Research and test laboratories need to hold samples, or an instrument's outside jacket, at a set temperature for hours on an ordinary bench. They need a benchtop recirculating chiller bath: a lidded bath that heats, cools and stirs its liquid and can pump it through two hoses. Liquids are water, glycol mixtures, alcohol and silicone oil. Users change liquids often, so emptying must need no tools; nor may the monthly removal of dust. Low liquid or overheating must cut the power even if the software fails.

We expect to sell 2,500 a year. The maker is a laboratory-equipment firm with its own sheet-metal, machining, welding and assembly shops. It can call on suppliers of castings, mouldings, extrusions, rubber, springs, formed tube, plating, refrigeration parts, motors and electronics.

| Need | Target or limit |
|---|---|
| Liquid | 6 L or more |
| Sample space, lid closed | 120 x 120 x 130 mm high |
| Bath temperature | -30 to 180 °C, steady within 0.1 K |
| Heating water from 20 to 80 °C | 40 min |
| Cooling at 20 °C | 300 W |
| Pumping | 0.25 bar with hoses shut; 10 L/min from an open outlet |
| Supply | 115 V, 60 Hz, 20 A circuit; 16 A continuous at most; C19 cord |
| Hoses | 3/8 inch, on 1/4 NPT ports at the rear |
| Other connections | 1/8 inch tubes for top-up and nitrogen; 9-pin serial and outside-sensor sockets; 5 V top-up valve |
| Depth x width x height, with hose fittings | 600 x 330 x 720 mm |
| Dry mass | 50 kg, for two people to lift |
| Safety | IEC 61010-1 and its parts for heating and refrigerating equipment |
| Factory cost | US$1,400 |

The designer's answer:

**What the numbers ask for**

Seven litres of water take 29.4 kJ/K. Heating them by 60 K in 40 minutes needs 735 W before losses. The circuit sets the upper limit: 16 A, less 4.8 A for compressor and fan, 0.9 A for the pump and 0.1 A for the electronics, leaves 10.2 A, or 1,173 W. I choose 1,100 W, which draws 9.6 A.

The wide temperature range matters more than any force. Seals, motor and electronics must either stand 180 °C or stay away from the liquid.

**Bath above, refrigeration below**

The bench space decides the stacking. Side by side, a 120 mm sample space, 66 mm of foam and a 156 mm compressor make 342 mm, over the 330 mm allowed. One behind the other, sample space, cooling coil, foam, compressor, condenser and fan add up to 120 + 154 + 60 + 156 + 124 = 614 mm, over 600 mm before any hose fitting.

So the tank stands in foam on a shelf 280 mm up, with compressor and condenser beneath. A control head sits on the rear of the deck, and the lid covers the front.

**A tank with no seams in its walls**

The tank is 330 x 170 mm inside and 155 mm deep, drawn from 1 mm 304 stainless. A folded box would save the press tools but put welded corners in a bath that swings by 210 K. At 2,500 a year I accept the tools, with two draws and an anneal between them. Drawing asks for 35 mm corners and a 15 mm floor radius. The tank's flange is welded under a 1.2 mm stainless deck.

Rigid foam is foamed in place, about 23 mm thick in front of the tank, 16 mm at a recess for the cable and 64 mm below the floor. With 0.20 m² of wall and floor, 0.03 W/mK and a typical 30 mm, the loss through them at 180 °C is about 32 W; that of lid, deck and plate is still to be worked out.

**Cooling inside the liquid**

A coil round the outside of the tank would need no holes in it, but heat would have to cross the joint between tube and wall. I put a 9.5 x 1 mm stainless coil in the bath and weld its two legs through the floor. It circles the pump, so pump, heater and coil share one end of the tank.

The compressor is a bought 10 cm³ hermetic unit. The condenser must shed about 365 + 430 = 795 W. Sixty-one fins of 64 x 200 mm give about 1.45 m². At a 10 K air rise this takes 240 m³/h, about half the free flow of the bought 180 mm fan. Air enters at the front and leaves through the rear panel.

The compressor moves on rubber, so the copper discharge and suction lines are looped instead of running straight.

**A pump without a liquid seal**

A pump outside the tank needs a shaft seal good from -30 to 180 °C, or a magnetic drive. Both work against the cost aim. I hang the pump in the liquid on three 70 mm posts and keep a plain shaded-pole motor above the deck. The motor's own bearings carry the shaft, and a loose PTFE washer covers its hole against vapour.

The vanes of the 50 mm impeller reach out to 24.5 mm radius. At 3,000 rpm their tips run at 7.7 m/s, and half the density of water times the square is 0.30 bar. At 45 mm the same wheel would give only 0.24 bar. A 5 x 6 mm nozzle sends about 10 L/min towards the samples (30 mm² x 7.7 m/s x 0.7), so the bath is stirred with the hoses shut.

Impeller and casing are moulded in glass-filled PPS, which suits the liquids and costs less in quantity than machined steel.

**Keeping heat out of the head**

The motor stands on a 3 mm plate and four 40 mm pillars. These are brass and pass about 0.5 W/K, so the motor's temperature must be tested over a 180 °C bath; stainless pillars would pass far less. The two 12.7 mm port tubes run just above the deck, with 2 mm of air to the tray over them. That tray is glass-filled PBT; hood and bezel are flame-retardant PC-ABS. A slotted stainless riser lets air through below the tray.

One stainless plate, held by four screws, carries the whole head. Four 1 mm rings under the plate set the squeeze of its 1.5 mm sponge gasket. A plug that comes up through the deck frees the wiring.

**Cut-outs that need no software**

A float switch and a limit thermostat lie in series with the coils of the heater, pump and compressor relays. The lower float trips about 63 mm below the deck. The pump's top is 69 mm down and the heater's coil 103 mm, so both are still covered. An upper float calls for top-up through the 5 V socket.

A four-wire Pt100 reads the bath. Up to 50 °C the controller pulses the heater against steady cooling, which is finer than switching the compressor.

**Emptying and cleaning by hand**

The drain leaves the tank floor and ends in a twist spigot at the rear, 46 mm lower. A pin stops the spigot after 4 mm, so it cannot be unscrewed into a full bath's stream. The front panel pulls off by hand, since its four ball studs only snap into rubber grommets, and this bares the fins.

**How the pieces are made**

- Frames, deck and shroud are laser cut and bent; flat plates need no bending. Most sheet is 1.2 or 1.5 mm, which keeps the mass down, with folded edges for stiffness. One side panel serves both sides.
- The rear panel is punched, because it has 266 vent slots.
- The front panel, the head's covers, the impeller and the pump casing are injection moulded, with even walls and draft.
- Most tubes are bent at about two diameters. Shaft, coupling, posts and nipples are turned.
- The handle is pressed in melamine.
- Compressor, fan, motor, heater, sensors, switches, drier, accumulator, hose barbs and warning labels are bought.

**Order of assembly**

1. Weld deck, tank, coil and drain; braze on the accumulator; foam round them.
2. Weld the frames to the base; fit feet, condenser with fan, and compressor.
3. Set the bath on its shelf, braze the lines, evacuate, charge and lag.
4. Build the head on its plate: tubes, posts, tray, chassis, motor, pump and heater.
5. Screw the head down; add hood, wrapper, front panel, hose barbs, warning labels and lid.

**Check against the brief**

- Liquid: met, 7 L; of silicone oil, which swells by about 15% up to 180 °C, 6 L leave room.
- Kinds of liquid: not yet shown. Silicone oil swells the plate's silicone gasket, which needs another rubber. Ethanol flashes near 13 °C, so its highest bath temperature under motor and relays must be worked out.
- Sample space: met. At the floor, inside its radius, 139 x 120 mm is clear; the height under the lid's screws is 149 mm.
- Temperature range and steadiness: to be tested, above all the drain's ring. Ordinary FKM stiffens below about -20 °C, 10 K short of the coldest bath, so the ring is of a low-temperature FKM grade, which costs more. It must be tested for leaks at both ends of the range.
- Heating: 27 min worked without losses; to be tested.
- Cooling: estimated at 365 W at 20 °C; to be tested.
- Pumping: 0.30 bar worked for water, and about 13 L/min estimated at the barb; to be tested.
- Supply: 15.4 A on rated currents, through a C20 inlet; to be tested, since the heater's tolerance alone could take up most of the margin.
- Hoses and other connections: met. The ports are 1/4 NPT with 3/8 inch barbs; both 1/8 inch tubes and all sockets are at the rear.
- Size: met, 541 x 291 x 651 mm over the barbs.
- Mass: estimated at about 37 kg dry; to be weighed.
- Tool-free emptying and dust removal: met.
- Cut-outs and IEC 61010: the cut-outs are hard-wired; compliance is to be tested.
- Cost: not costed; quotes must be summed against the US$1,400 before release. The open-shaft pump, moulded pump parts and shared side panel serve it.

Weak spots that stay open:

- The compressor stays off above 50 °C, so a hot bath first cools only by its losses.
- Pull-down is slow: 7 L of glycol mixture from 20 to -30 °C takes about 83 min (24.5 kJ/K x 50 K / 245 W).
- The current has only 0.6 A in hand.
- Deck and tank are welded together, so the deck near the lid gets hot. It can burn a hand, so the lid, the deck and the plate beside the head carry the hot-surface symbol on five glued aluminium labels. These are 12 mm wide, to fit the 14 mm of flat deck that the lid leaves bare at each side. Before release the temperature of lid, deck and plate must be tested with the bath at 180 °C. Where it passes the touch limits of IEC 61010-1, a guard must be added.
- The lid seals by its weight alone.
- The motor's mounting is estimated to resonate near 95 Hz against 50 Hz running, but twice that is 100 Hz, and the motor's torque pulses at 120 Hz; the motor plate's stiffness must be changed, and this needs a test.
- R404A has a high warming potential and is being phased down; whether a new bath may still use it must be settled, or compressor and charge changed.

design.py (build123d, millimetres) builds the pieces and their assembly, and ends with product, the parts list, where each made piece names the folder of its shop programs. Its other words: bodies: what moves as one, the first standing still; joins: how the copies of a body hold; joints: a tree, each at 0 in the pose drawn; holds_by: the pair that keeps a setting, or hand, or load; loose: taken away before the rest moves; flexible: thin and springy; stops: copies that meet at the end of a range; order: each copy with the way it comes from, and how far; show: about six seconds of the product at work; in_place: wound, tied or threaded where it sits; yearly: how many are made in a year; spec: the ratings, loads, sizes and flows of such a product; harnesses: wires and cables with their ends, holds and runs, cut to length; fills: oil, gas, sand, potting or vacuum in a vessel, not drawn. Part 1 of 3:

FILE: design.py
"""Benchtop refrigerated bath circulator. x runs from the back to the front."""
from math import acos, atan2, cos, degrees, hypot, radians, sin, sqrt, tan

from build123d import *

# Cabinet
DEPTH, WIDTH, DECK_Z, SKIRT, FOOT_H = 445, 284, 500, 15, 15
SKIN_T, SHEET_T, FLANGE = 1.2, 1.5, 22
BASE_Z, UNDER_DECK = FOOT_H + SHEET_T, DECK_Z - SKIN_T
SKIN_Z, SIDE_END = (FOOT_H - SKIN_T, DECK_Z - SKIRT - 0.5), 431
FRAME_X, FRAME_W, INNER_W, SHELF_W, SHELF_Z = DEPTH - 1.5, 275, 238, 230, 280
FEET = [(x, y) for x in (42, 400) for y in (-100, 100)]
SIDE_SCREWS = [(x, y) for x in (80, 370) for y in (-130, 130)]
DECK_STUDS = [(x, y) for x in (14, 431) for y in (-90, 90)]
BASE_EARTH, CABLE_AT, FRAME_TIE, SHELF_TIE = (70, -105), (34, -68), (15.5, 345), (245, 266)
PLUG_HOLE = 21  # the head's plug comes up through the deck
REAR_SCREWS = [(0, 204), (0, 267)]
VENT, VENT_PITCH, VENT_TOP, VENT_ROWS = (25, 2.5), (28, 5.6), 209, 34
VENT_SKIPS = (0, 0, 0, 3, 3, 0, 0, 0)  # rows left out at the top of each column
LABEL, LABEL_Z, DRAIN_SLOT = (164, 21), 226, (36, 24)
SPARE_D, SPARE_HOLES = 4, [(108, 401), (12, 401)]
M3_CLEAR, M4_CLEAR, PILOT = 3.4, 4.5, 3.3
M4_WIDE, STUD_WIDE = 5.2, 7  # holes that take up the scatter of bends and welds
SPRING_WASHERS = {3: (6.2, 3.1, 0.8), 4: (7.6, 4.1, 0.9), 6: (11.8, 6.1, 1.6)}  # DIN 127 B; drawn as closed rings
SPRING_T = {d: size[2] for d, size in SPRING_WASHERS.items()}
CLINCH = {4: (5.4, 7.9, 2), 6: (8.7, 11, 4)}  # shank, body, height
CATCH_GROMMET, CABLE_GROMMET = (8, 5, 1.8), (14, 10, 2)  # hole, bore, flange

# Front panel
PANEL_X, PANEL_EDGE, PANEL_NOSE, PANEL_W, PANEL_TOP, PANEL_WALL = 421, 452, 476, 291, 482, 3
LOUVRE, LOUVRE_Z, LOUVRE_PITCH, LOUVRES, LOUVRE_DEPTH, SLAT = (229, 15), 40, 24, 10, 17, 1.5
SILLS = [LOUVRE_Z + k * LOUVRE_PITCH for k in range(LOUVRES)]
BADGE, BADGE_AT = (52, 20), (-99, 450)
BALL_STUDS = [(y, z) for y in (-125, 125) for z in (70, 410)]

# Tank and drain
TANK_X, TANK, TANK_R, TANK_FLOOR, TANK_T = 227, (330, 170), 35, 345, 1
TANK_FILLET, TANK_LIP, TANK_FLANGE, FOAM_X = 15, 6, 16, (26, 418)
DRAIN_X, DRAIN_Z, DRAIN_D, DRAIN_L, DRAIN_THREAD = 120, 299, 22, 44, (14, 1.5)
DRAIN_TAPPED, DRAIN_DRILLED, DRAIN_RING, DRAIN_SEAT, DRAIN_SOCKET = 11, 14, 20, 34, 6  # depths
DRAIN_BORE, DRAIN_WAY, RING_GROOVE = 10.2, 6, (13.2, 2.6)
DRAIN_TRAVEL, DRAIN_PIN, DRAIN_PIN_AT = 4, (2, 16), (5.2, -12.5)  # a pin across the spigot's neck stops it
DRAIN = Plane((-5, 0, DRAIN_Z), x_dir=(0, 0, -1), z_dir=(-1, 0, 0))

# Refrigeration; tubes as (outside, wall, bend radius)
COIL_TUBE, LINE_TUBE, CAPILLARY_TUBE, SOCKET = (9.5, 0.7, 20), (8, 0.7, 16), (2, 0.6, 16), 8
EVAPORATOR_TUBE = (9.5, 1, 20)
AXIS_X = 145  # pump, heater and evaporator share this axis
EVAPORATOR_R, EVAPORATOR_PITCH, EVAPORATOR_Z, EVAPORATOR_END, TURNS = 72, 12, 364, 245, 5
LEG_Y, EVAPORATOR_LEG_X, HEATER_LEG_X = 11, 230, 88
ACCUMULATOR, ACCUMULATOR_Z, ACCUMULATOR_INLET, SUCTION_Y = (35, 100), 311, 327, -85
COLD_ENDS, SLEEVE = [(EVAPORATOR_LEG_X, y) for y in (LEG_Y, SUCTION_Y)], (28, 10)  # where the lines leave the foam; their lagging
COMPRESSOR_X, MOUNT_H, STUB_Y, STUB_Z, SUCTION_X, DISCHARGE_X = 150, 20, 100, 150, 110, 190
MOUNT_NECK, MOUNT_SLEEVE = (16, 3), (9, 6.4, 28)  # sleeve and washer stop the grommet after 1 mm
MOUNTS = [(COMPRESSOR_X + x, y) for x in (-85, 85) for y in (-58, 58)]
CONDENSER_X, CONDENSER_Z, SHROUD_X, END_FLANGE = 408, 145, 352, 18
FIN, FIN_T, FIN_PITCH, FINS, TUBE_PITCH = (64, 200), 0.2, 3.2, 61, 32
FIN_STACK = (FINS - 1) * FIN_PITCH + FIN_T
CONDENSER_HALF = FIN_STACK / 2
TUBE_XS = [CONDENSER_X + s * TUBE_PITCH / 2 for s in (-1, 1)]
TUBE_ZS = [CONDENSER_Z + (k - 2.5) * TUBE_PITCH for k in range(6)]
CONDENSER_SCREWS = [(y, CONDENSER_Z + z) for y in (-107, 107) for z in (-72, 72)]
FAN_SIZE, FAN_DEPTH, FAN_BORE = 180, 60, 172
FAN_SCREWS = [(y, z) for y in (-76, 76) for z in (-76, 76)]
FAN = Plane((SHROUD_X - SHEET_T, 0, CONDENSER_Z), x_dir=(0, -1, 0), z_dir=(-1, 0, 0))
LINE_Y, DRIER_X, DRIER_L, REDUCER, REDUCER_SPIGOT = 126, 198, 100, (10, 6), 7.4
DRIER_D, CAPILLARY_X, TIE_EYE, TIE_EYE_T, PILLAR_L = 19, 165, 9.5, 1.8, 40
TIED = [((DRIER_X + DRIER_L / 2, LINE_Y), (DRIER_D, DRIER_D)), ((CAPILLARY_X, LINE_Y - 10), (22, 2.1))]  # drier and capillary coil: place, section
TIE_POSTS = [(x, y - size[0] / 2 - TIE_EYE) for (x, y), size in TIED]

# Lid
LID_X, LID_W, LID_R, LID_CREASE, LID_LIP, SEAL_T, SLAB_T = (205, 430), 252, 22, 222, 2, 2.5, 8
LID_Z = DECK_Z + SEAL_T + SLAB_T
PLUG_T, LID_SPACER_L, LID_LIFT = 0.8, 13, 25  # the plug nests in the tank's mouth, and its front slopes as the lid lifts
PLUG_Z = LID_Z - LID_SPACER_L - PLUG_T
HANDLE_X, HANDLE_W, HANDLE_T, HANDLE_H, HANDLE_GAP = 311, 136, 15, 27, 92
HANDLE_SCREWS = [(HANDLE_X, y) for y in (-55, 55)]

# Mounting plate, riser and ports
PLATE_X, PLATE_W = (14, 224), 280
GASKET_T, STOP_D, STOP_T = 1.5, 8, 1  # the plate is screwed down on four rings, which set the gasket's squeeze
PLATE_Z = DECK_Z + STOP_T
PLATE_TOP = PLATE_Z + SHEET_T
PLATE_SCREWS = [(x, y) for x in (40, 198) for y in (-132, 132)]
HOT_LABEL = (12, 0.2)  # side of the triangle, thickness
HOT_LABELS = [(370, 0, LID_Z + SKIN_T), *[(320, y, DECK_Z) for y in (-133, 133)], *[(119, y, PLATE_TOP) for y in (-115, 115)]]  # lid, deck, plate
RISER_X, RISER, RISER_T, RISER_RIM = 106, (178, 168), 1, 10.5
SLOT, SLOT_PITCH, RISER_SLOT_ZS = (19, 2.8), 22.3, (509.3, 513.8)
PORT_TUBE, PORT_Y, PORT_TILT, PORT_DROP_X, PORT_AIR = (12.7, 0.9, 25), 42, 9, 117, 2
PORT_Z = PLATE_TOP + RISER_T + PORT_TUBE[0] / 2  # the tubes lie on the riser's rim
PORTS = [Plane((12, y, PORT_Z), x_dir=(0, 1, 0), z_dir=(-cos(radians(PORT_TILT)), 0, sin(radians(PORT_TILT)))) for y in (PORT_Y, -PORT_Y)]
# 1/4 NPT; the barbs' taper thread is drawn at its largest diameter, and the sealing tape is left out
NPT, NPT_TIP, NPT_TAPER, NPT_HEIGHT = (13.7, 1.411), 13.25, 1 / 16, 1.1
NIPPLE_AF, NIPPLE_AT, NIPPLE_HEX, NIPPLE_L, NIPPLE_BORE, NIPPLE_SOCKET, RELIEF = 17, 23, 9, 23, 8, 5, (11.3, 2.5)
BARB_AT, BARB_AF, BARB_HEX, BARB_L, BARB_BORE, BARB_CORE, BARB_TAPPED, BARB_DRILLED = 37, 17, 16, 40, 7, 11.1, 11, 13.5
BARB_ROOT, BARB_CREST, BARB_PITCH, BARB_RIDGES = 9.2, 10.2, 4, 5  # for 3/8 inch hose
THIN_TUBE, THIN_Y, THIN_DROP_X, THIN_TIP = (3.2, 0.7, 7), 58, 80, (0, 87, 524)

# Pump and what hangs from the plate
POST_D, POST_L, POST_TAPPED, POST_DRILLED, COVER_D = 8, 70, 10, 13, 86
POSTS = [(AXIS_X + 38 * cos(radians(a)), 38 * sin(radians(a))) for a in (60, 180, 300)]
COVER_Z = PLATE_Z - POST_L - SHEET_T
CASING_BORE, CASING_H, CASING_EYE, CHANNEL_W, CHANNEL_R = 60, 18.5, 20, 15, 21
JET, JET_L, JET_R, JET_ANGLE = (5, 6), 40, 26.5, 20  # the nozzle that stirs the bath: width and height, length, tangent, aim
IMPELLER_D, IMPELLER_H, IMPELLER_Z, HUB_DEPTH, COOLER_D, COOLER_H = 50, 12, COVER_Z - 2, 7, 58, 14
SHAFT_D, SHAFT_FLAT, SHAFT_PLAY, SHAFT_Z, SHAFT_TAPPED, SHAFT_DRILLED = 6, 2.5, 0.04, IMPELLER_Z - HUB_DEPTH, 8, 10
COUPLING_D, COUPLING_L, SLINGER, SET_SCREWS = 16, 22, (22, 1.5), (6, 17)
MOTOR_PLATE_T, MOTOR_STACK, MOTOR_SHAFT, MOTOR_SCREWS = 3, 38, (-27, 69), [(-24, 0), (24, 0)]
MOTOR_Z = PLATE_TOP + PILLAR_L + MOTOR_PLATE_T
SHAFT_BUTT = MOTOR_Z + MOTOR_SHAFT[0]  # the two shafts butt in the coupling, which sets the impeller's height
SHAFT_L, COUPLING_Z = SHAFT_BUTT - SHAFT_Z, SHAFT_BUTT - COUPLING_L / 2
HUB_H = HUB_DEPTH + 2
COOLER_TOP = MOTOR_Z + MOTOR_SHAFT[1] + HUB_H - HUB_DEPTH
MOTOR_BOLTS = [(AXIS_X + x, y) for x, y in MOTOR_SCREWS]
MOTOR_POSTS = [(AXIS_X + x, y) for x, y in ((-35, 58), (-35, -14), (35, -14), (35, 42))]
HEATER_D, HEATER_R, HEATER_PITCH, HEATER_Z, HEATER_TOP, BEAD_H = 6.7, 48, 8.5, 353, 520, 4
HEATER_LEGS = [(HEATER_LEG_X, y) for y in (-LEG_Y, LEG_Y)]
PROBE_AT, BULB_AT, FLOAT_AT, PLATE_EARTH = (135, 58.5), (96.3, 27.5), (172, 58), (68, 0)
PROBE_L, BULB_DROP, BULB, BULB_TIE_Z = 115, 142, (5, 65), 393.4  # the limit's phial is tied to the heater's top turn
FLOAT_DROPS, FLOAT_H, FLOAT_TRAVEL = (78, 48), 20, 8  # low-level cut-out, top-up
TRAY_SCREWS, CHASSIS_EARTHS = [(40, -26), (40, 26), (174, 20)], [(62, 32), (46, -10)]

# Head
WALL, TRAY_POST_L = 2.5, 16
HEAD_Z, TRAY_TOP, SHOULDER_Z, CROWN_Z = PLATE_Z + TRAY_POST_L, 528, 641, 651
HEAD_X, HEAD_W, SHOULDER_W, SHOULDER_R = 15.5, 180, 170, 6
FLOOR_Z = HEAD_Z + WALL
LIP, LIP_X, LIP_Y, RIB_XS = (1.2, 4), (34, 172), 87.6, range(45, 170, 24)  # the tray's lips stand between the hood's wall and ribs
EARTHS = [(*BASE_EARTH, BASE_Z), (*PLATE_EARTH, PLATE_TOP), *[(*at, FLOOR_Z + SHEET_T) for at in CHASSIS_EARTHS]]
LOCK_T, RING_T = 0.5, 1  # toothed washer and ring terminal on an earth stud
SEAM = [(184, HEAD_Z), (209, 571), (200, CROWN_Z)]
BACK_LEAN, FACE_LEAN = 4.5, 6.5
BACK = Plane((18.5, 0, 520), x_dir=(0, -1, 0), z_dir=(-cos(radians(BACK_LEAN)), 0, sin(radians(BACK_LEAN))))
FACE = Plane((227, 0, 540), x_dir=(0, 1, 0), z_dir=(cos(radians(FACE_LEAN)), 0, sin(radians(FACE_LEAN))))
BACK_INSIDE = BACK.offset(-SHEET_T)
HOOD_SCREWS, HOOD_TAB = [(-45, 121), (45, 121)], (122, 117)  # the tab's width and lower edge
HOOD_HOLES = Plane(BACK.from_local_coords((0, HOOD_SCREWS[0][1], WALL / 2)), x_dir=(0, -1, 0), z_dir=(-1, 0, 0))
BACK_SLOT_AT, BACK_SLOT_STEP, BACK_SLOT_ROWS = (-29.5, 115), 6.3, (6, 8, 8, 4, 4)
DSUBS, DSUB_PITCH = [(-65, 64), (-65, 26), (-45.5, 26)], 25  # DE-9: remote sensor, RS-232, RS-485
DSUB_NOSE, DSUB_MOUTH, UNC4 = (16.33, 7.9), (16.92, 8.36), (2.845, 0.635)  # IEC 60807-3 shell 1; 4-40 screw locks
JACK_SCREWS = [(u, v + s * DSUB_PITCH / 2) for u, v in DSUBS for s in (-1, 1)]
LIMIT_AT, REFILL_AT, REFILL, BREAKER_AT, SOCKET_DEPTH = (-62, 109.5), (-62, 92), (16, 13), (52, 80), 14
INLET_AT, INLET, INLET_PITCH, TRIAC_AT, TRIAC_PITCH, EAR_T = (53, 42), (33, 24), 42, (-3.5, 40), 30.2, 3  # IEC 60320 C20; TO-3
INLET_SCREWS = [(INLET_AT[0] + s * INLET_PITCH / 2, INLET_AT[1]) for s in (-1, 1)]
TRIAC_SCREWS = [(TRIAC_AT[0] + s * TRIAC_PITCH / 2, TRIAC_AT[1]) for s in (-1, 1)]
INLET_TABS = [(6.5, 4), (-6.5, 4), (0, -4)]  # line, neutral, earth; IEC 60320: seen from outside with earth below, line is on the right
BREAKER_TABS, TRIAC_TABS = [(0, -4), (0, 4)], [(-5, -4), (5, -4), (0, 5)]
LIMIT_TABS, TRIAC_CASE = [(3, 0), (15, 0)], (21, 22)
WINDOW, WINDOW_AT, LENS, LENS_T, OVERLAY_T = (65, 22), (0, 80), (71, 28), 1, 0.254  # 10 mil film
KEYS = [((-60, 80), 14, 14), ((57, 86), 10, 11), ((57, 71.5), 10, 11), ((57, 54), 11, 11), *[((28.5 * k, 39), 18, 11) for k in range(-2, 3)]]
KEY_EMBOSS = 0.4

# Boards
BOARD_T, SWITCH_H, KEY_GAP, BEZEL_POST_L, BOARD_POST_L = 1.6, 13, 0.4, 18, 8
CONTROL_DEPTH = OVERLAY_T - KEY_EMBOSS + KEY_GAP + SWITCH_H
CONTROL_BOARD, CONTROL_HOLES = ((-75, 75), (28, 96)), [(u, v) for u in (-43, 43) for v in (53, 90)]
POWER_BOARD, POWER_HOLES = ((0, 130), (0, 62)), [(u, v) for u in (5, 125) for v in (5, 57)]
MAINS_PLUG = (23.7, 10.85)
MAINS_PEGS = [(MAINS_PLUG[0] + s * 10.87, MAINS_PLUG[1] - 3.18) for s in (-1, 1)]  # Mega-Fit header
PORT_BOARD = ((34, 78), (8, 99))
JACK_PEGS, JACK_PINS = [(s * 5.08, 3.6) for s in (-1, 1)], [(1.27 * (k - 1.5), -2.75 - 2.54 * (k % 2)) for k in range(4)]  # upright 6P4C jack
JACK_DRILLS = (3.2, 0.9)
JACK_HOLES = [(d, [(-REFILL_AT[0] - u, REFILL_AT[1] + v) for u, v in spots]) for d, spots in zip(JACK_DRILLS, (JACK_PEGS, JACK_PINS))]
CONTROL = FACE.offset(-CONTROL_DEPTH)
FRONT = CONTROL.offset(-BOARD_T - BEZEL_POST_L)
TIES = [(44, 20), (-22, 87)]
POWER = Plane((58, -84, FLOOR_Z + BOARD_POST_L))
POWER_POSTS = [(POWER.origin.X + u, POWER.origin.Y + v) for u, v in POWER_HOLES]
POWER_BUS, PORT_BUS = ["GND", "+5V", "RUN", "COOL", "HEAT", "SAFE"], ["GND", "+5V", "TX", "RX", "DE", "SDA", "SCL", "FILL"]
PT100 = ["FORCE", "SENSE_P", "SENSE_N", "GND"]

CUT, KEEP, CENTRE = Mode.SUBTRACT, Mode.INTERSECT, [(0, 0)]


# Features, which act on the piece being built

def level(z):
    return Plane.XY.offset(z)


def across(x):
    return Plane.YZ.offset(x)


def along(y):
    return Plane.XZ.offset(-y)


def block(xs, ys, zs, mode=Mode.ADD):
    with Locations(tuple(sum(span) / 2 for span in (xs, ys, zs))):
        Box(*(abs(b - a) for a, b in (xs, ys, zs)), mode=mode)


def rods(plane, d, spots, length, taper=0, mode=Mode.ADD):
    with BuildSketch(plane) as sketch, Locations(*spots):
        Circle(d / 2)
    extrude(sketch.sketch, length, taper=taper, mode=mode)


def holes(plane, d, spots, reach=2):
    rods(plane.offset(-reach), d, spots, 2 * reach, mode=CUT)


def pads(plane, size, spots, length, r=0, taper=0, mode=Mode.ADD):
    """Rectangles with corner radius r; half their width makes slots or circles of them."""
    with BuildSketch(plane) as sketch, Locations(*spots):
        if not r:
            Rectangle(*size)
        elif r < min(size) / 2:
            RectangleRounded(*size, r)
        elif size[0] == size[1]:
            Circle(r)
        else:
            SlotOverall(max(size), min(size), rotation=90 * (size[1] > size[0]))
    extrude(sketch.sketch, length, taper=taper, mode=mode)


def windows(plane, size, spots, r=1, reach=2):
    pads(plane.offset(-reach), size, spots, 2 * reach, r, mode=CUT)


def hexagon(af, z, height):
    with BuildSketch(level(z)) as sketch:
        RegularPolygon(af / 2, 6, major_radius=False)
    extrude(sketch.sketch, height)


def prism(plane, corners, half, mode=Mode.ADD):
    with BuildSketch(plane) as sketch:
        Polygon(*corners, align=None)
    extrude(sketch.sketch, half, both=True, mode=mode)


def turned(outline, mode=Mode.ADD):
    """A solid about z from (diameter, z) corners."""
    with BuildSketch(Plane.XZ) as sketch:
        Polygon((0, outline[0][1]), *[(d / 2, z) for d, z in outline], (0, outline[-1][1]), align=None)
    revolve(sketch.sketch, Axis.Z, mode=mode)


def folded(plane, corners, t, start, end):
    """Sheet bent round outside corners that run anticlockwise; the inside radius is one thickness."""
    with BuildSketch(plane.offset(start)) as section:
        with BuildLine():
            FilletPolyline(*corners, radius=2 * t)
            offset(amount=t, side=Side.LEFT)
        make_face()
    extrude(section.sketch, end - start, dir=plane.z_dir)


def pan(plane, length, width, depth, t):
    """Sheet on the plane with four flanges, relieved and closed at the corners."""
    relief = 2 * t + 0.5
    with BuildPart() as part:
        for side, span, run, gap in ((Plane.XZ, length / 2, width / 2, t + 0.2), (Plane.YZ, width / 2, length / 2, 0)):
            folded(side, [(-span, depth), (-span, 0), (span, 0), (span, depth)], t, relief - run, run - relief)
            pads(side.offset(gap - run), (t, depth - relief), [(s * (span - t / 2), (depth + relief) / 2) for s in (-1, 1)], 2 * (run - gap))
    add(plane.location * part.part)


def bent(corners, radius):
    with BuildLine() as path:
        FilletPolyline(*corners, radius=radius)
    return path.wire()


def tube(path, d, wall=0):
    with BuildPart() as part:
        with BuildSketch(Plane(path @ 0, z_dir=path % 0)):
            Circle(d / 2)
            if wall:
                Circle(d / 2 - wall, mode=CUT)
        sweep(path=path)
    return part.part


def sleeve(d, bore, length, z=0):
    with BuildPart() as part:
        rods(level(z), d, CENTRE, length)
        rods(level(z), bore, CENTRE, length, mode=CUT)
    return part.part


# Cabinet

def make_base():
    half, top = WIDTH / 2 - 1.5, FOOT_H + 18
    with BuildPart() as part:
        folded(Plane.YZ, [(-half, top), (-half, FOOT_H), (half, FOOT_H), (half, top)], SHEET_T, 5, DEPTH - 5)
        holes(level(FOOT_H), CLINCH[6][0], FEET + MOUNTS)
        holes(level(FOOT_H), CLINCH[4][0], SIDE_SCREWS + TIE_POSTS)
        holes(level(FOOT_H), 4, [BASE_EARTH])
    return part.part


def deck_fixings(x, studs):
    holes(level(UNDER_DECK), STUD_WIDE, studs)
    windows(across(x), (30, 40), [(y, DECK_Z - 40) for _, y in studs], 5)  # for the spanner


def make_front_frame():
    with BuildPart() as part:
        pan(Plane((FRAME_X, 0, (BASE_Z + UNDER_DECK) / 2), (0, 1, 0), (-1, 0, 0)), FRAME_W, UNDER_DECK - BASE_Z, FLANGE, SHEET_T)
        windows(across(FRAME_X), (2 * CONDENSER_HALF - 4, FIN[1]), [(0, CONDENSER_Z)], 5)
        holes(across(FRAME_X), M4_WIDE, CONDENSER_SCREWS)
        holes(across(FRAME_X), CATCH_GROMMET[0], BALL_STUDS)
        deck_fixings(FRAME_X, DECK_STUDS[2:])
    return part.part


def make_rear_frame():
    with BuildPart() as part:
        pan(Plane((SKIN_T, 0, (BASE_Z + UNDER_DECK) / 2), (0, 1, 0), (1, 0, 0)), INNER_W, UNDER_DECK - BASE_Z, FLANGE, SHEET_T)
        windows(across(SKIN_T), (218, 168), [(0, 111)], 3)  # air outlet
        windows(across(SKIN_T), (82, 40), [(-68, 192), (68, 192)], 3)
        block((0, 2 * FLANGE), (-13, 13), (DRAIN_Z - DRAIN_D / 2 - 0.5, DECK_Z), CUT)  # the drain comes down this gap, whose end backs it
        holes(across(SKIN_T), CLINCH[4][0], REAR_SCREWS[:1])
        holes(across(SKIN_T), M4_WIDE, REAR_SCREWS[1:])
        holes(along(-INNER_W / 2), M3_CLEAR, [(FRAME_TIE[0] + s * 3.5, FRAME_TIE[1]) for s in (-1, 1)])
        deck_fixings(SKIN_T, DECK_STUDS[:2])
    return part.part


def make_shelf():
    rear, front = SKIN_T + SHEET_T, FRAME_X - SHEET_T
    with BuildPart() as part:
        pan(Plane(((rear + front) / 2, 0, SHELF_Z), (1, 0, 0), (0, 0, -1)), front - rear, SHELF_W, FLANGE, SHEET_T)
        holes(level(SHELF_Z), SLEEVE[0] + 2, COLD_ENDS)
        holes(level(SHELF_Z), CABLE_GROMMET[0], [CABLE_AT])
        holes(across(rear), CLINCH[4][0], REAR_SCREWS[1:])
        holes(along(-SHELF_W / 2), M3_CLEAR, [(SHELF_TIE[0], SHELF_TIE[1] + s * 3.5) for s in (-1, 1)])
    return part.part


def make_side_panel():
    # The sides are spot welded to the rear panel, not bent from one blank with it
    y, (low, high), relief = -WIDTH / 2, SKIN_Z, 2 * SKIN_T + 0.5
    hook = SHEET_T + 0.5 - FRAME_W / 2  # a tongue slides behind the front frame's flange
    tongue = [(PANEL_X - 1, hook), (SIDE_END - 5, hook), (SIDE_END, hook + 3), (SIDE_END, y + FLANGE), (PANEL_X - 1, y + FLANGE)]
    with BuildPart() as part:
        folded(Plane.YZ, [(y + FLANGE, high), (y, high), (y, low), (y + FLANGE, low)], SKIN_T, SKIN_T + relief, PANEL_X - 0.5)
        folded(Plane.XY, [(SKIN_T, y + FLANGE), (SKIN_T, y), (SIDE_END, y)], SKIN_T, low + relief, high - relief)
        block((PANEL_X + 1, SIDE_END), (y, y + SKIN_T), SKIN_Z)
        for z in (low + SKIN_T / 2, high - SKIN_T / 2):  # one piece serves both sides
            prism(level(z), tongue, SKIN_T / 2)
            holes(level(z), M4_WIDE, SIDE_SCREWS[::2])
    return part.part


def vent_columns():
    """The top slot (y, z) and the number of slots of each column."""
    return [((k - 3.5) * VENT_PITCH[0], VENT_TOP - skip * VENT_PITCH[1], VENT_ROWS - skip) for k, skip in enumerate(VENT_SKIPS)]


def make_rear_panel():
    with BuildPart() as part:
        block((0, SKIN_T), (-WIDTH / 2, WIDTH / 2), SKIN_Z)
        windows(Plane.YZ, LABEL, [(0, LABEL_Z)], 0)
        windows(Plane.YZ, DRAIN_SLOT[::-1], [(0, DRAIN_Z)], DRAIN_SLOT[1] / 2)
        holes(Plane.YZ, M4_WIDE, REAR_SCREWS)
        holes(Plane.YZ, SPARE_D, SPARE_HOLES)
        windows(Plane.YZ, VENT, [(y, z - k * VENT_PITCH[1]) for y, z, rows in vent_columns() for k in range(rows)], VENT[1] / 2)
    return part.part


def panel_body(inset=0):
    half, edge, rear = PANEL_W / 2 - inset, PANEL_EDGE - inset, PANEL_X - inset
    top, bottom = PANEL_TOP - inset, FOOT_H + inset
    with BuildPart() as part:
        with BuildSketch() as plan:
            with BuildLine():
                Polyline((edge, half - 0.6), (rear, half), (rear, -half), (edge, 0.6 - half))
                ThreePointArc((edge, 0.6 - half), (PANEL_NOSE - inset, 0), (edge, half - 0.6))
            make_face()
            fillet(plan.vertices().group_by(Axis.X)[-1], 4 - inset)
        extrude(amount=DECK_Z)
        prism(Plane.XZ, [(rear, bottom - 0.3), (SIDE_END, bottom), (PANEL_NOSE + 4, bottom + 19),
                         (PANEL_NOSE + 4, top - 10), (DEPTH, top - 0.5), (rear, top)], PANEL_W, KEEP)
    return part.part


def panel_recesses():
    with BuildPart() as slots:
        pads(across(PANEL_NOSE + 1), LOUVRE, [(0, z + LOUVRE[1] / 2) for z in SILLS], -30, taper=0.8)
        add(Pos(-5, 0, 0) * panel_body(), mode=CUT)  # the centre rib stands back from the face
    with BuildPart() as badge:
        pads(across(PANEL_NOSE), BADGE, [BADGE_AT], -30, 3, taper=1)
        add(Pos(-0.8, 0, 0) * panel_body(), mode=CUT)
    return [slots.part, badge.part]


def make_front_panel():
    body, room, rear = panel_body(), panel_body(PANEL_WALL), across(FRAME_X + 2)
    cell = ((LOUVRE[0] - SLAT) / 2, LOUVRE_PITCH - SLAT)
    with BuildPart() as slats:
        pads(across(PANEL_NOSE), (LOUVRE[0] + 2 * SLAT + 1, LOUVRES * LOUVRE_PITCH + SLAT + 1), [(0, (SILLS[0] + SILLS[-1] + cell[1]) / 2)], -35, taper=0.8)
        pads(rear.offset(-5), cell, [(s * (cell[0] + SLAT) / 2, z + cell[1] / 2) for s in (-1, 1) for z in SILLS], 40, taper=0.8, mode=CUT)
        add(body, mode=KEEP)
        add(Pos(-LOUVRE_DEPTH, 0, 0) * body, mode=CUT)
    with BuildPart() as bosses:
        rods(rear.offset(12), 8.5, BALL_STUDS, -12, taper=1)
        add(Pos(-1, 0, 0) * body, mode=KEEP)
    with BuildPart() as part:
        add(body)
        add(room, mode=CUT)
        add([slats.part, bosses.part])
        add(panel_recesses(), mode=CUT)
        inner = PANEL_W / 2 - PANEL_WALL  # top and bottom walls stop short of the frame
        prism(Plane.XY, [(PANEL_X - 1, -inner - 0.3), (rear.origin.X, 0.2 - inner), (rear.origin.X, inner - 0.2), (PANEL_X - 1, inner + 0.3)], DECK_Z, CUT)
        rods(rear, 3.2, BALL_STUDS, 9.5, mode=CUT)
    return part.part


# Tank

def tank_plan(z, grow, height, mode=Mode.ADD):
    pads(level(z), (TANK[0] + 2 * grow, TANK[1] + 2 * grow), [(TANK_X, 0)], height, TANK_R + grow, mode=mode)


def tank_form(grow):
    """The tank's inside, grown by a wall, under a slab that covers the flange."""
    with BuildPart() as part:
        tank_plan(TANK_FLOOR - grow, grow, DECK_Z - TANK_FLOOR)
        fillet(part.edges().group_by(Axis.Z)[0], TANK_FILLET + grow)
        tank_plan(UNDER_DECK - grow, 150, 30)
        fillet(part.faces().filter_by(Plane.XY).sort_by(Axis.Z)[1].inner_wires()[0].edges(), TANK_LIP - grow)
    return part.part


TANK_HOLES = [(DRAIN_X, 0), (EVAPORATOR_LEG_X, -LEG_Y), (EVAPORATOR_LEG_X, LEG_Y)]


def make_tank():
    with BuildPart() as part:
        add(tank_form(TANK_T))
        add(tank_form(0), mode=CUT)
        tank_plan(0, TANK_FLANGE, DECK_Z, KEEP)
        holes(level(TANK_FLOOR), COIL_TUBE[0] + 0.1, TANK_HOLES)
    return part.part


def make_deck():
    with BuildPart() as part:
        pan(Plane((DEPTH / 2 - 0.2, 0, DECK_Z), (1, 0, 0), (0, 0, -1)), DEPTH + 0.4, WIDTH + 1, SKIRT, SKIN_T)
        tank_plan(UNDER_DECK, TANK_LIP + 1, SKIN_T, CUT)
        holes(level(DECK_Z), CLINCH[4][0], PLATE_SCREWS)
        holes(level(DECK_Z), PLUG_HOLE, [CABLE_AT])
    return part.part


def insulation_body():
    depth = SHELF_Z - UNDER_DECK
    with BuildPart() as part:
        pads(level(UNDER_DECK), (FOAM_X[1] - FOAM_X[0], INNER_W), [(sum(FOAM_X) / 2, 0)], depth, 8, 0.6)
        pads(level(SHELF_Z), (60, 90), [(CABLE_AT[0] - 17, CABLE_AT[1] - 30)], -depth, 8, 0.6, CUT)  # room for the cable
    return part.part


def foamed_in():
    """The outside of all that stands in the foam."""
    with BuildPart() as part:
        add(tank_form(TANK_T))
        tank_plan(0, TANK_FLANGE, UNDER_DECK, KEEP)
        add([tube(drain_path(), COIL_TUBE[0]), accumulator_body()])
        rods(DRAIN, DRAIN_D, CENTRE, -DRAIN_L)
        for at, z in zip(TANK_HOLES[1:], (ACCUMULATOR_INLET, EVAPORATOR_END)):
            rods(level(z), COIL_TUBE[0], [at], TANK_FLOOR - z)
    return part.part


def make_insulation():
    with BuildPart() as part:
        add(insulation_body())
        add(foamed_in(), mode=CUT)
    return part.part


def drain_path():
    return bent([(DRAIN_X, 0, TANK_FLOOR), (DRAIN_X, 0, DRAIN_Z), DRAIN.offset(DRAIN_SOCKET - DRAIN_L).origin], COIL_TUBE[2])


def make_drain_tube():
    return tube(drain_path(), *COIL_TUBE[:2])


DRAIN_OUTLINE = [(DRAIN_D - 2, 0), (DRAIN_D, -1), (DRAIN_D, -DRAIN_L)]


def make_drain_body():
    d, pitch = DRAIN_THREAD
    with BuildPart() as part:
        turned(DRAIN_OUTLINE)
        for bore, depth in ((d, DRAIN_TAPPED), (d - pitch, DRAIN_DRILLED), (DRAIN_BORE, DRAIN_SEAT), (DRAIN_WAY, DRAIN_L)):
            holes(Plane.XY, bore, CENTRE, depth)
        holes(level(-DRAIN_RING), RING_GROOVE[0], CENTRE, RING_GROOVE[1] / 2)
        holes(level(-DRAIN_L), COIL_TUBE[0] + 0.1, CENTRE, DRAIN_SOCKET)
        holes(Plane.XZ, DRAIN_PIN[0], [DRAIN_PIN_AT], DRAIN_D)
    return part.part


SPIGOT_THREAD_L, SPIGOT_GRIP, SPIGOT_PORT = 9, (1, 16), (3.5, 4.5 - DRAIN_SEAT)  # the port's size and height
SPIGOT_NECK, NECK_Z = (8, 6.5), DRAIN_PIN_AT[1] - DRAIN_PIN[0] / 2 - DRAIN_TRAVEL
LAND_END = -DRAIN_RING - DRAIN_TRAVEL - 2  # the land stays in the O-ring at full travel
SPIGOT_STEM = [(DRAIN_WAY - 2, -DRAIN_SEAT - 1), (DRAIN_WAY + 1.8, 0.9 - DRAIN_SEAT), (8, LAND_END - 1.5), (10, LAND_END), (10, -SPIGOT_THREAD_L)]


def spigot_blank(taper=0):
    """The stem's cone shuts the body's seat; it is moulded with a taper of stock, and turned true."""
    with BuildPart() as part:
        turned([*[(d + taper * (z + 50), z) for d, z in SPIGOT_STEM], (DRAIN_THREAD[0], -SPIGOT_THREAD_L), (DRAIN_THREAD[0], SPIGOT_GRIP[0])])
        rods(level(SPIGOT_GRIP[0]), 14.5, CENTRE, SPIGOT_GRIP[1], taper=2)
        for angle in (0, 120, 240):
            pads(level(SPIGOT_GRIP[0]).rotated((0, 0, angle)), (10, 5.5), [(5.5, 0)], SPIGOT_GRIP[1], 2.75, taper=2)
        turned([(7, sum(SPIGOT_GRIP)), (4.6, SPIGOT_PORT[1] - 2.5)], CUT)
    return part.part


def make_drain_spigot():
    with BuildPart() as part:
        add(spigot_blank())
        add(sleeve(DRAIN_D, *SPIGOT_NECK, NECK_Z), mode=CUT)
        holes(Plane.YZ, SPIGOT_PORT[0], [(0, SPIGOT_PORT[1])], 6)
    return part.part


# Refrigeration

def coil_path(radius, pitch, bottom, leg_x, ends, bend):
    """A coil about the pump's axis whose ends run out along tangents to two upright legs."""
    way, reach = (1 if leg_x > AXIS_X else -1), hypot(leg_x - AXIS_X, LEG_Y)
    lead = degrees(atan2(LEG_Y, abs(leg_x - AXIS_X)) + acos(radius / reach))
    rise = pitch * (TURNS - lead / 180)
    coil = Pos(AXIS_X, 0, bottom) * Rot(0, 0, lead + 90 - 90 * way) * Edge.make_helix(pitch, rise, radius)
    with BuildLine() as path:
        FilletPolyline((leg_x, way * LEG_Y, ends[0]), (leg_x, way * LEG_Y, bottom), coil @ 0, radius=bend)
        add(coil)
        FilletPolyline(coil @ 1, (leg_x, -way * LEG_Y, bottom + rise), (leg_x, -way * LEG_Y, ends[1]), radius=bend)
    return path.wire()


def evaporator_path():
    """Fed at the bottom and emptied over the top, so that it keeps its liquid at a stop."""
    return coil_path(EVAPORATOR_R, EVAPORATOR_PITCH, EVAPORATOR_Z, EVAPORATOR_LEG_X, (EVAPORATOR_END, ACCUMULATOR_INLET), EVAPORATOR_TUBE[2])


def make_evaporator():
    return tube(evaporator_path(), *EVAPORATOR_TUBE[:2])


FIN_HOLES = [(x - CONDENSER_X, z - CONDENSER_Z) for x in TUBE_XS for z in TUBE_ZS]


def make_fin_pack():
    with BuildPart() as part:
        with Locations(*[(0, 0, k * FIN_PITCH + FIN_T / 2) for k in range(FINS)]):
            Box(*FIN, FIN_T)
        rods(Plane.XY, COIL_TUBE[0] + 2 * FIN_T, FIN_HOLES, FIN_STACK)  # collars
        rods(Plane.XY, COIL_TUBE[0], FIN_HOLES, FIN_STACK, mode=CUT)
    return part.part


def u_path(leg):
    """Two legs from y = 0, one tube pitch apart."""
    r = TUBE_PITCH / 2
    with BuildLine() as path:
        Line((-r, 0), (-r, leg))
        ThreePointArc((-r, leg), (0, leg + r), (r, leg))
        Line((r, leg), (r, 0))
    return path.wire()


HAIRPIN_LEG, RETURN_LEG = 2 * CONDENSER_HALF + SOCKET + 4, 2 * SOCKET


def make_hairpin():
    return tube(u_path(HAIRPIN_LEG), *COIL_TUBE[:2])


def make_return_bend():
    return tube(u_path(RETURN_LEG), *LINE_TUBE[:2])


def make_end_plate():
    y, front = CONDENSER_HALF, FRAME_X - SHEET_T
    with BuildPart() as part:
        folded(level(CONDENSER_Z), [(SHROUD_X, y + END_FLANGE), (SHROUD_X, y), (front, y), (front, y + END_FLANGE)], SHEET_T, -FIN[1] / 2, FIN[1] / 2)
        holes(along(y), COIL_TUBE[0], [(x, z) for x in TUBE_XS for z in TUBE_ZS])
        for x in (SHROUD_X, front):
            holes(across(x), PILOT, CONDENSER_SCREWS[2:])
    return part.part


def make_shroud():
    rear, front, half = FAN.origin.X, CONDENSER_X + FIN[0] / 2, CONDENSER_HALF + END_FLANGE
    low, high = (CONDENSER_Z + s * (FIN[1] / 2 + 2 * SHEET_T) for s in (-1, 1))
    with BuildPart() as part:
        folded(Plane.XZ, [(front, high), (rear, high), (rear, low), (front, low)], SHEET_T, -half, half)
        holes(FAN, FAN_BORE, CENTRE)
        holes(FAN, M4_CLEAR, FAN_SCREWS)
        holes(across(rear), M4_WIDE, CONDENSER_SCREWS)
    return part.part


LOOP_X, SUCTION_RUN, SUCTION_LOOP = 270, (124, 217), (50, 105)  # both lines are looped to follow the compressor: x; y and z; x and z


def discharge_path():
    x, z = TUBE_XS[0], TUBE_ZS[-1]
    return bent([(x, CONDENSER_HALF, z), (x, LINE_Y, z), (LOOP_X, LINE_Y, z), (LOOP_X, 0, z), (LOOP_X, 0, STUB_Z), (LOOP_X, LINE_Y, STUB_Z),
                 (DISCHARGE_X, LINE_Y, STUB_Z), (DISCHARGE_X, STUB_Y - SOCKET, STUB_Z)], LINE_TUBE[2])


def make_discharge_line():
    return tube(discharge_path(), *LINE_TUBE[:2])


def liquid_path():
    x, z = TUBE_XS[0], TUBE_ZS[0]
    return bent([(x, CONDENSER_HALF, z), (x, LINE_Y, z), (DRIER_X + DRIER_L - SOCKET, LINE_Y, z)], LINE_TUBE[2])


def make_liquid_line():
    return tube(liquid_path(), *LINE_TUBE[:2])


def suction_path(start=STUB_Y - SOCKET, end=EVAPORATOR_END + SOCKET):
    (y, high), (rear, low) = SUCTION_RUN, SUCTION_LOOP
    return bent([(SUCTION_X, start, STUB_Z), (SUCTION_X, y, STUB_Z), (SUCTION_X, y, low), (rear, y, low), (rear, y, high),
                 (EVAPORATOR_LEG_X, y, high), (*COLD_ENDS[1], high), (*COLD_ENDS[1], end)], LINE_TUBE[2])


def make_suction_line():
    return tube(suction_path(), *LINE_TUBE[:2])


FEED_SLEEVE_L = SHELF_Z - SUCTION_RUN[1] - SLEEVE[0] / 2


def make_suction_sleeve():
    """From the compressor's shell to the tank's foam, with the capillary's cold end inside."""
    with BuildPart() as part:
        add(tube(suction_path(STUB_Y - 26, SHELF_Z), SLEEVE[0], (SLEEVE[0] - SLEEVE[1]) / 2))
        add(tube(capillary_tail(), CAPILLARY_TUBE[0] + 0.4), mode=CUT)
    return part.part


def make_feed_sleeve():
    with BuildPart() as part:
        add(sleeve(*SLEEVE, FEED_SLEEVE_L))
        block((0, SLEEVE[0]), (-0.1, 0.1), (0, FEED_SLEEVE_L), CUT)  # glued seam
    return part.part


CAPILLARY_R, CAPILLARY_PITCH, CAPILLARY_TURNS = 25, 2.5, 8.25
CAPILLARY_SEAT = Plane((CAPILLARY_X, LINE_Y, TUBE_ZS[0] + CAPILLARY_R), x_dir=(0, 0, -1), z_dir=(0, -1, 0))


def capillary_coil():
    return CAPILLARY_SEAT * Edge.make_helix(CAPILLARY_PITCH, CAPILLARY_PITCH * CAPILLARY_TURNS, CAPILLARY_R, lefthand=True)


def capillary_tail():
    """It lies on the suction line, which cools it."""
    start, y, z = capillary_coil() @ 1, SUCTION_RUN[0], SUCTION_RUN[1] + (LINE_TUBE[0] + CAPILLARY_TUBE[0]) / 2 + 0.05
    return bent([start, (start.X, start.Y, z), (start.X + 35, y, z), (EVAPORATOR_LEG_X, y, z), (*COLD_ENDS[0], z),
                 (*COLD_ENDS[0], EVAPORATOR_END + SOCKET + 2)], CAPILLARY_TUBE[2])


def capillary_path():
    with BuildLine() as path:
        Line((DRIER_X + SOCKET, LINE_Y, TUBE_ZS[0]), capillary_coil() @ 0)
        add([capillary_coil(), capillary_tail()])
    return path.wire()


def make_capillary():
    return tube(capillary_path(), *CAPILLARY_TUBE[:2])


REDUCER_OUTLINE = [(REDUCER_SPIGOT - 1, SOCKET), (REDUCER_SPIGOT, SOCKET - 0.5), (REDUCER_SPIGOT, 0), (REDUCER[0], 0), (REDUCER[0], -REDUCER[1])]


def make_reducer():
    with BuildPart() as part:
        turned(REDUCER_OUTLINE)
        holes(Plane.XY, CAPILLARY_TUBE[0] + 0.1, CENTRE, SOCKET)
    return part.part


# Lid

def make_lid_skin():
    rear, front = LID_X
    with BuildPart() as part:
        folded(Plane.XZ, [(rear, LID_Z + LID_LIP), (LID_CREASE, LID_Z), (front, LID_Z)], SKIN_T, -LID_W / 2, LID_W / 2)
        corners = part.edges().filter_by(lambda e: abs(e.length - SKIN_T) < 0.01).sort_by(Axis.X)
        fillet(corners[-2:], LID_R)
        fillet(corners[:2], 3)
        holes(level(LID_Z), M3_CLEAR, HANDLE_SCREWS)
    return part.part


def make_lid_slab():
    with BuildPart() as part:
        pads(level(LID_Z), (LID_X[1] - LID_X[0] - 2, LID_W - 2), [(sum(LID_X) / 2, 0)], -SLAB_T, LID_R - 1)
        holes(level(LID_Z), 9, HANDLE_SCREWS, SLAB_T)
    return part.part


def make_lid_liner():
    rear, front = PLATE_X[1] + 1, LID_X[1] - 4
    with BuildPart() as part:
        pads(level(DECK_Z), (front - rear, LID_W - 8), [((rear + front) / 2, 0)], SEAL_T, LID_R - 4)
        holes(level(DECK_Z), 6, HANDLE_SCREWS, SEAL_T)
    return part.part


def make_lid_plug():
    def ramp(foot, way, angle):
        rise = DECK_Z - PLUG_Z - PLUG_T * cos(radians(angle))
        return [(foot, PLUG_Z), (foot + way * rise / tan(radians(angle)), PLUG_Z + rise)][::way]

    rear, front, side = PLATE_X[1] + 6, TANK_X + TANK[0] / 2 - 1, TANK[1] / 2
    corner_x, corner_y = TANK_X + TANK[0] / 2 - TANK_R, side - TANK_R
    with BuildPart() as part:
        folded(Plane.XZ, ramp(rear, -1, 45) + ramp(front, 1, LID_LIFT), PLUG_T, -corner_y, corner_y)
        folded(Plane.YZ, ramp(-side, -1, 45) + ramp(side, 1, 45), PLUG_T, rear + 2, corner_x)
        prism(level(PLUG_Z + PLUG_T / 2), [(corner_x, 2 - side), (front - 2, -corner_y), (front - 2, corner_y), (corner_x, side - 2)], PLUG_T / 2)
        holes(level(PLUG_Z), M3_CLEAR, HANDLE_SCREWS)
    return part.part


HANDLE_ARCH = [(-HANDLE_GAP / 2, 0), (6 - HANDLE_GAP / 2, HANDLE_H - 8), (HANDLE_GAP / 2 - 6, HANDLE_H - 8), (HANDLE_GAP / 2, 0)]


def handle_body():
    half, thick, shoulder = HANDLE_W / 2, HANDLE_T / 2, HANDLE_H - 2
    with BuildPart() as part:
        with BuildSketch(Plane.YZ) as side:
            with BuildLine():
                Polyline((3 - half, shoulder), (-half, 0), *HANDLE_ARCH, (half, 0), (half - 3, shoulder))
                ThreePointArc((half - 3, shoulder), (0, HANDLE_H), (3 - half, shoulder))
            make_face()
            fillet(side.vertices().group_by(Axis.Y)[1], 8)
            fillet(side.vertices().group_by(Axis.Y)[-1], 1.5)
        extrude(amount=HANDLE_T, both=True)
        prism(Plane.XZ, [(-thick, 0), (thick, 0), (thick - 1.5, HANDLE_H + 1), (1.5 - thick, HANDLE_H + 1)], HANDLE_W, KEEP)
    return part.part


def make_handle():
    with BuildPart() as part:
        add(handle_body())
        rods(Plane.XY, 4, [(0, y) for _, y in HANDLE_SCREWS], 7.5, 0.6, CUT)
    return part.part


# Mounting plate and pump

def plate_blank(z, t, screw_hole):
    pads(level(z), (PLATE_X[1] - PLATE_X[0], PLATE_W), [(sum(PLATE_X) / 2, 0)], t, 10)
    holes(level(z), screw_hole, PLATE_SCREWS)
    holes(level(z), PORT_TUBE[0] + 0.1, [CABLE_AT])


def make_gasket():
    """Narrow lands round the tank, the cable tube and the plate's edge, which four screws can squeeze."""
    with BuildPart() as part:
        plate_blank(DECK_Z, GASKET_T, STOP_D + 0.5)
        tank_plan(DECK_Z, TANK_LIP + 2, GASKET_T, CUT)
        windows(level(DECK_Z), (198, 25), [(sum(PLATE_X) / 2, s * 111.5) for s in (-1, 1)], 3)
        windows(level(DECK_Z), (28, 144), [(CABLE_AT[0], 21)], 3)
    return part.part


def port_hole(y):
    """Follows the tube's bend through the plate, so that a weld closes it all round."""
    r, bend, rim = PORT_TUBE[0] / 2 + 0.15, PORT_TUBE[2], []
    for turn in map(radians, range(-30, 331, 30)):
        height = bend - PORT_Z + (PLATE_Z if cos(turn) > -0.1 else PLATE_TOP)
        rim.append((PORT_DROP_X - bend + sqrt((bend + r * cos(turn)) ** 2 - height ** 2), y + r * sin(turn)))
    with BuildSketch(level(PLATE_Z)) as sketch:
        with BuildLine():
            for k in range(0, 12, 2):
                ThreePointArc(*rim[k:k + 3])
        make_face()
    extrude(sketch.sketch, SHEET_T, mode=CUT)


def make_mounting_plate():
    face = level(PLATE_Z)
    with BuildPart() as part:
        plate_blank(PLATE_Z, SHEET_T, M4_CLEAR)
        for y in (-PORT_Y, PORT_Y):
            port_hole(y)
        holes(face, THIN_TUBE[0] + 0.1, [(THIN_DROP_X, y) for y in (-THIN_Y, THIN_Y)])
        holes(face, 8.2, [(AXIS_X, 0), PROBE_AT, BULB_AT, FLOAT_AT])
        holes(face, 10.2, HEATER_LEGS)
        holes(face, M4_WIDE, POSTS)
        holes(face, CLINCH[4][0], MOTOR_POSTS)
        holes(face, 7.1, TRAY_SCREWS)
        holes(face, 4, [PLATE_EARTH])
    return part.part


def make_riser():
    rear, (low, high) = across(RISER_X - RISER[0] / 2), RISER_SLOT_ZS
    slots = [(RISER_X + k * SLOT_PITCH, z) for z, n in ((low, 3), (high, 2)) for k in range(-n, n + 1)]
    with BuildPart() as part:
        pan(Plane((RISER_X, 0, PLATE_TOP)), *RISER, HEAD_Z - PLATE_TOP, RISER_T)
        windows(level(PLATE_TOP), [size - 2 * RISER_RIM for size in RISER], [(RISER_X, 0)], 3)
        holes(level(PLATE_TOP), 18, [CABLE_AT])
        windows(Plane.XZ, SLOT, slots, SLOT[1] / 2, RISER[1])
        windows(rear, SLOT, [(-20, low), (-20, high)], SLOT[1] / 2)
        for s in (-1, 1):  # the tubes are tacked in their gaps; the thin tubes' open upward like the ports'
            windows(rear, (5, 20), [(s * THIN_Y, PORT_Z - THIN_TUBE[0] / 2 + 10)], 2.5)
            windows(rear, (PORT_TUBE[0] + 0.1, 40), [(s * PORT_Y, PORT_Z)], 0, 4)
    return part.part


def port_path():
    return bent([PORTS[0].offset(NIPPLE_AT + NIPPLE_SOCKET).origin, PORTS[0].origin,
                 (PORT_DROP_X, PORT_Y, PORT_Z), (PORT_DROP_X, PORT_Y, COVER_Z - 1.5)], PORT_TUBE[2])


def make_port_tube():
    return tube(port_path(), *PORT_TUBE[:2])


def thin_path(side):
    (x, tip_y, z), y = THIN_TIP, side * THIN_Y
    return bent([(x, side * tip_y, z), (x + 5, y, PORT_Z), (THIN_DROP_X, y, PORT_Z), (THIN_DROP_X, y, DECK_Z - 15)], THIN_TUBE[2])

def make_thin_tube(side):
    return tube(thin_path(side), *THIN_TUBE[:2])


CABLE_TUBE_L = 30


def make_cable_tube():
    return sleeve(PORT_TUBE[0], PORT_TUBE[0] - 2 * PORT_TUBE[1], CABLE_TUBE_L)


NIPPLE_CONE = [(NPT_TIP - 2, NIPPLE_L), (NPT_TIP + NPT_TAPER, NIPPLE_L - 1), (NPT[0], NIPPLE_L - (NPT[0] - NPT_TIP) / NPT_TAPER)]


def make_nipple():
    with BuildPart() as part:
        hexagon(NIPPLE_AF, 0, NIPPLE_HEX)
        turned([*NIPPLE_CONE, (NPT[0], NIPPLE_HEX + RELIEF[1]), (RELIEF[0], NIPPLE_HEX + RELIEF[1]), (RELIEF[0], NIPPLE_HEX)])
        holes(Plane.XY, NIPPLE_BORE, CENTRE, NIPPLE_L)
        holes(Plane.XY, PORT_TUBE[0] + 0.1, CENTRE, NIPPLE_SOCKET)
    return part.part


def barb_outline():
    starts = [BARB_L - k * BARB_PITCH for k in range(BARB_RIDGES)]
    ridges = [corner for z in starts for corner in ((BARB_ROOT, z), (BARB_CREST, z - BARB_PITCH + 0.6))]
    return [*ridges, (BARB_ROOT, starts[-1] - BARB_PITCH), (BARB_ROOT, BARB_HEX)]


def make_hose_barb():
    with BuildPart() as part:
        hexagon(BARB_AF, 0, BARB_HEX)
        turned(barb_outline())
        for bore, depth in ((NPT[0], BARB_TAPPED), (BARB_CORE, BARB_DRILLED), (BARB_BORE, BARB_L)):
            holes(Plane.XY, bore, CENTRE, depth)
    return part.part


def make_pump_post():
    with BuildPart() as part:
        rods(Plane.XY, POST_D, CENTRE, POST_L)
        for z in (0, POST_L):
            holes(level(z), 4, CENTRE, POST_TAPPED)
            holes(level(z), 3.3, CENTRE, POST_DRILLED)
    return part.part


def volute(z, grow, depth, taper=0, mode=Mode.ADD):
    """The impeller's chamber and the channel that leaves it on a tangent for the supply tube."""
    centre, outlet = Vector(AXIS_X, 0, z), Vector(PORT_DROP_X, PORT_Y, z)
    ray = outlet - centre
    start = centre + ray.normalized().rotate(Axis.Z, -degrees(acos(CHANNEL_R / ray.length))) * CHANNEL_R
    width = CHANNEL_W + 2 * grow
    rods(Plane(centre), CASING_BORE + 2 * grow, CENTRE, depth, taper, mode)
    pads(Plane((start + outlet) / 2, x_dir=outlet - start), ((outlet - start).length + width, width), CENTRE, depth, width / 2, taper, mode)


def nozzle(grow, depth, taper=0, mode=Mode.ADD):
    """A second outlet on a tangent, aimed over the evaporator at the work space."""
    length = JET_L + 2 * (mode == CUT)
    pads(Plane((AXIS_X, 0, COVER_Z)).rotated((0, 0, JET_ANGLE)), (length, JET[0] + 2 * grow), [(length / 2, -JET_R)], depth, min(grow, 1), taper, mode)


def make_pump_cover():
    with BuildPart() as part:
        rods(level(COVER_Z), COVER_D, [(AXIS_X, 0)], SHEET_T)
        volute(COVER_Z, WALL, SHEET_T)
        nozzle(WALL, SHEET_T)
        holes(level(COVER_Z), M4_CLEAR, POSTS)
        holes(level(COVER_Z), SHAFT_D + 3, [(AXIS_X, 0)])
        holes(level(COVER_Z), PORT_TUBE[0] + 0.2, [(PORT_DROP_X, PORT_Y)])
    return part.part


def casing_body():
    with BuildPart() as part:
        volute(COVER_Z, WALL, -CASING_H, 1)
        nozzle(WALL, -JET[1] - WALL, 1)
        rods(level(COVER_Z), COVER_D, [(AXIS_X, 0)], -WALL, 1)
    return part.part


def make_pump_casing():
    with BuildPart() as part:
        add(casing_body())
        volute(COVER_Z, 0, WALL - CASING_H, 1, CUT)
        holes(level(COVER_Z - CASING_H), CASING_EYE, [(AXIS_X, 0)], 3)
        nozzle(0, -JET[1], 1, CUT)
        holes(level(COVER_Z), M4_CLEAR, POSTS, 3)
    return part.part


def motor_plate_blank():
    face, (_, (rear, near), (front, _), _) = level(MOTOR_Z), MOTOR_POSTS
    with BuildPart() as part:
        pads(face, (front - rear, 12), [(AXIS_X, near)], -MOTOR_PLATE_T)
        for x, far in MOTOR_POSTS[::3]:
            pads(face, (abs(x - AXIS_X) + 12, far - near + 12), [((x + AXIS_X) / 2, (near + far) / 2)], -MOTOR_PLATE_T, 5)
        windows(face, (37, 100), [(AXIS_X, 38)], 3, MOTOR_PLATE_T)  # passes slinger, bearing and coil
        holes(face, M4_CLEAR, MOTOR_POSTS, MOTOR_PLATE_T)
    return part.part


def make_motor_plate():
    with BuildPart() as part:
        add(motor_plate_blank())
        holes(level(MOTOR_Z), 4, MOTOR_BOLTS, MOTOR_PLATE_T)
    return part.part


def flatted(z, length, play, taper=0, mode=Mode.ADD):
    with BuildSketch(level(z)) as section:
        Circle((SHAFT_D + play) / 2)
        split(bisect_by=across(SHAFT_FLAT + play / 2), keep=Keep.BOTTOM)
    extrude(section.sketch, length, taper=taper, mode=mode)
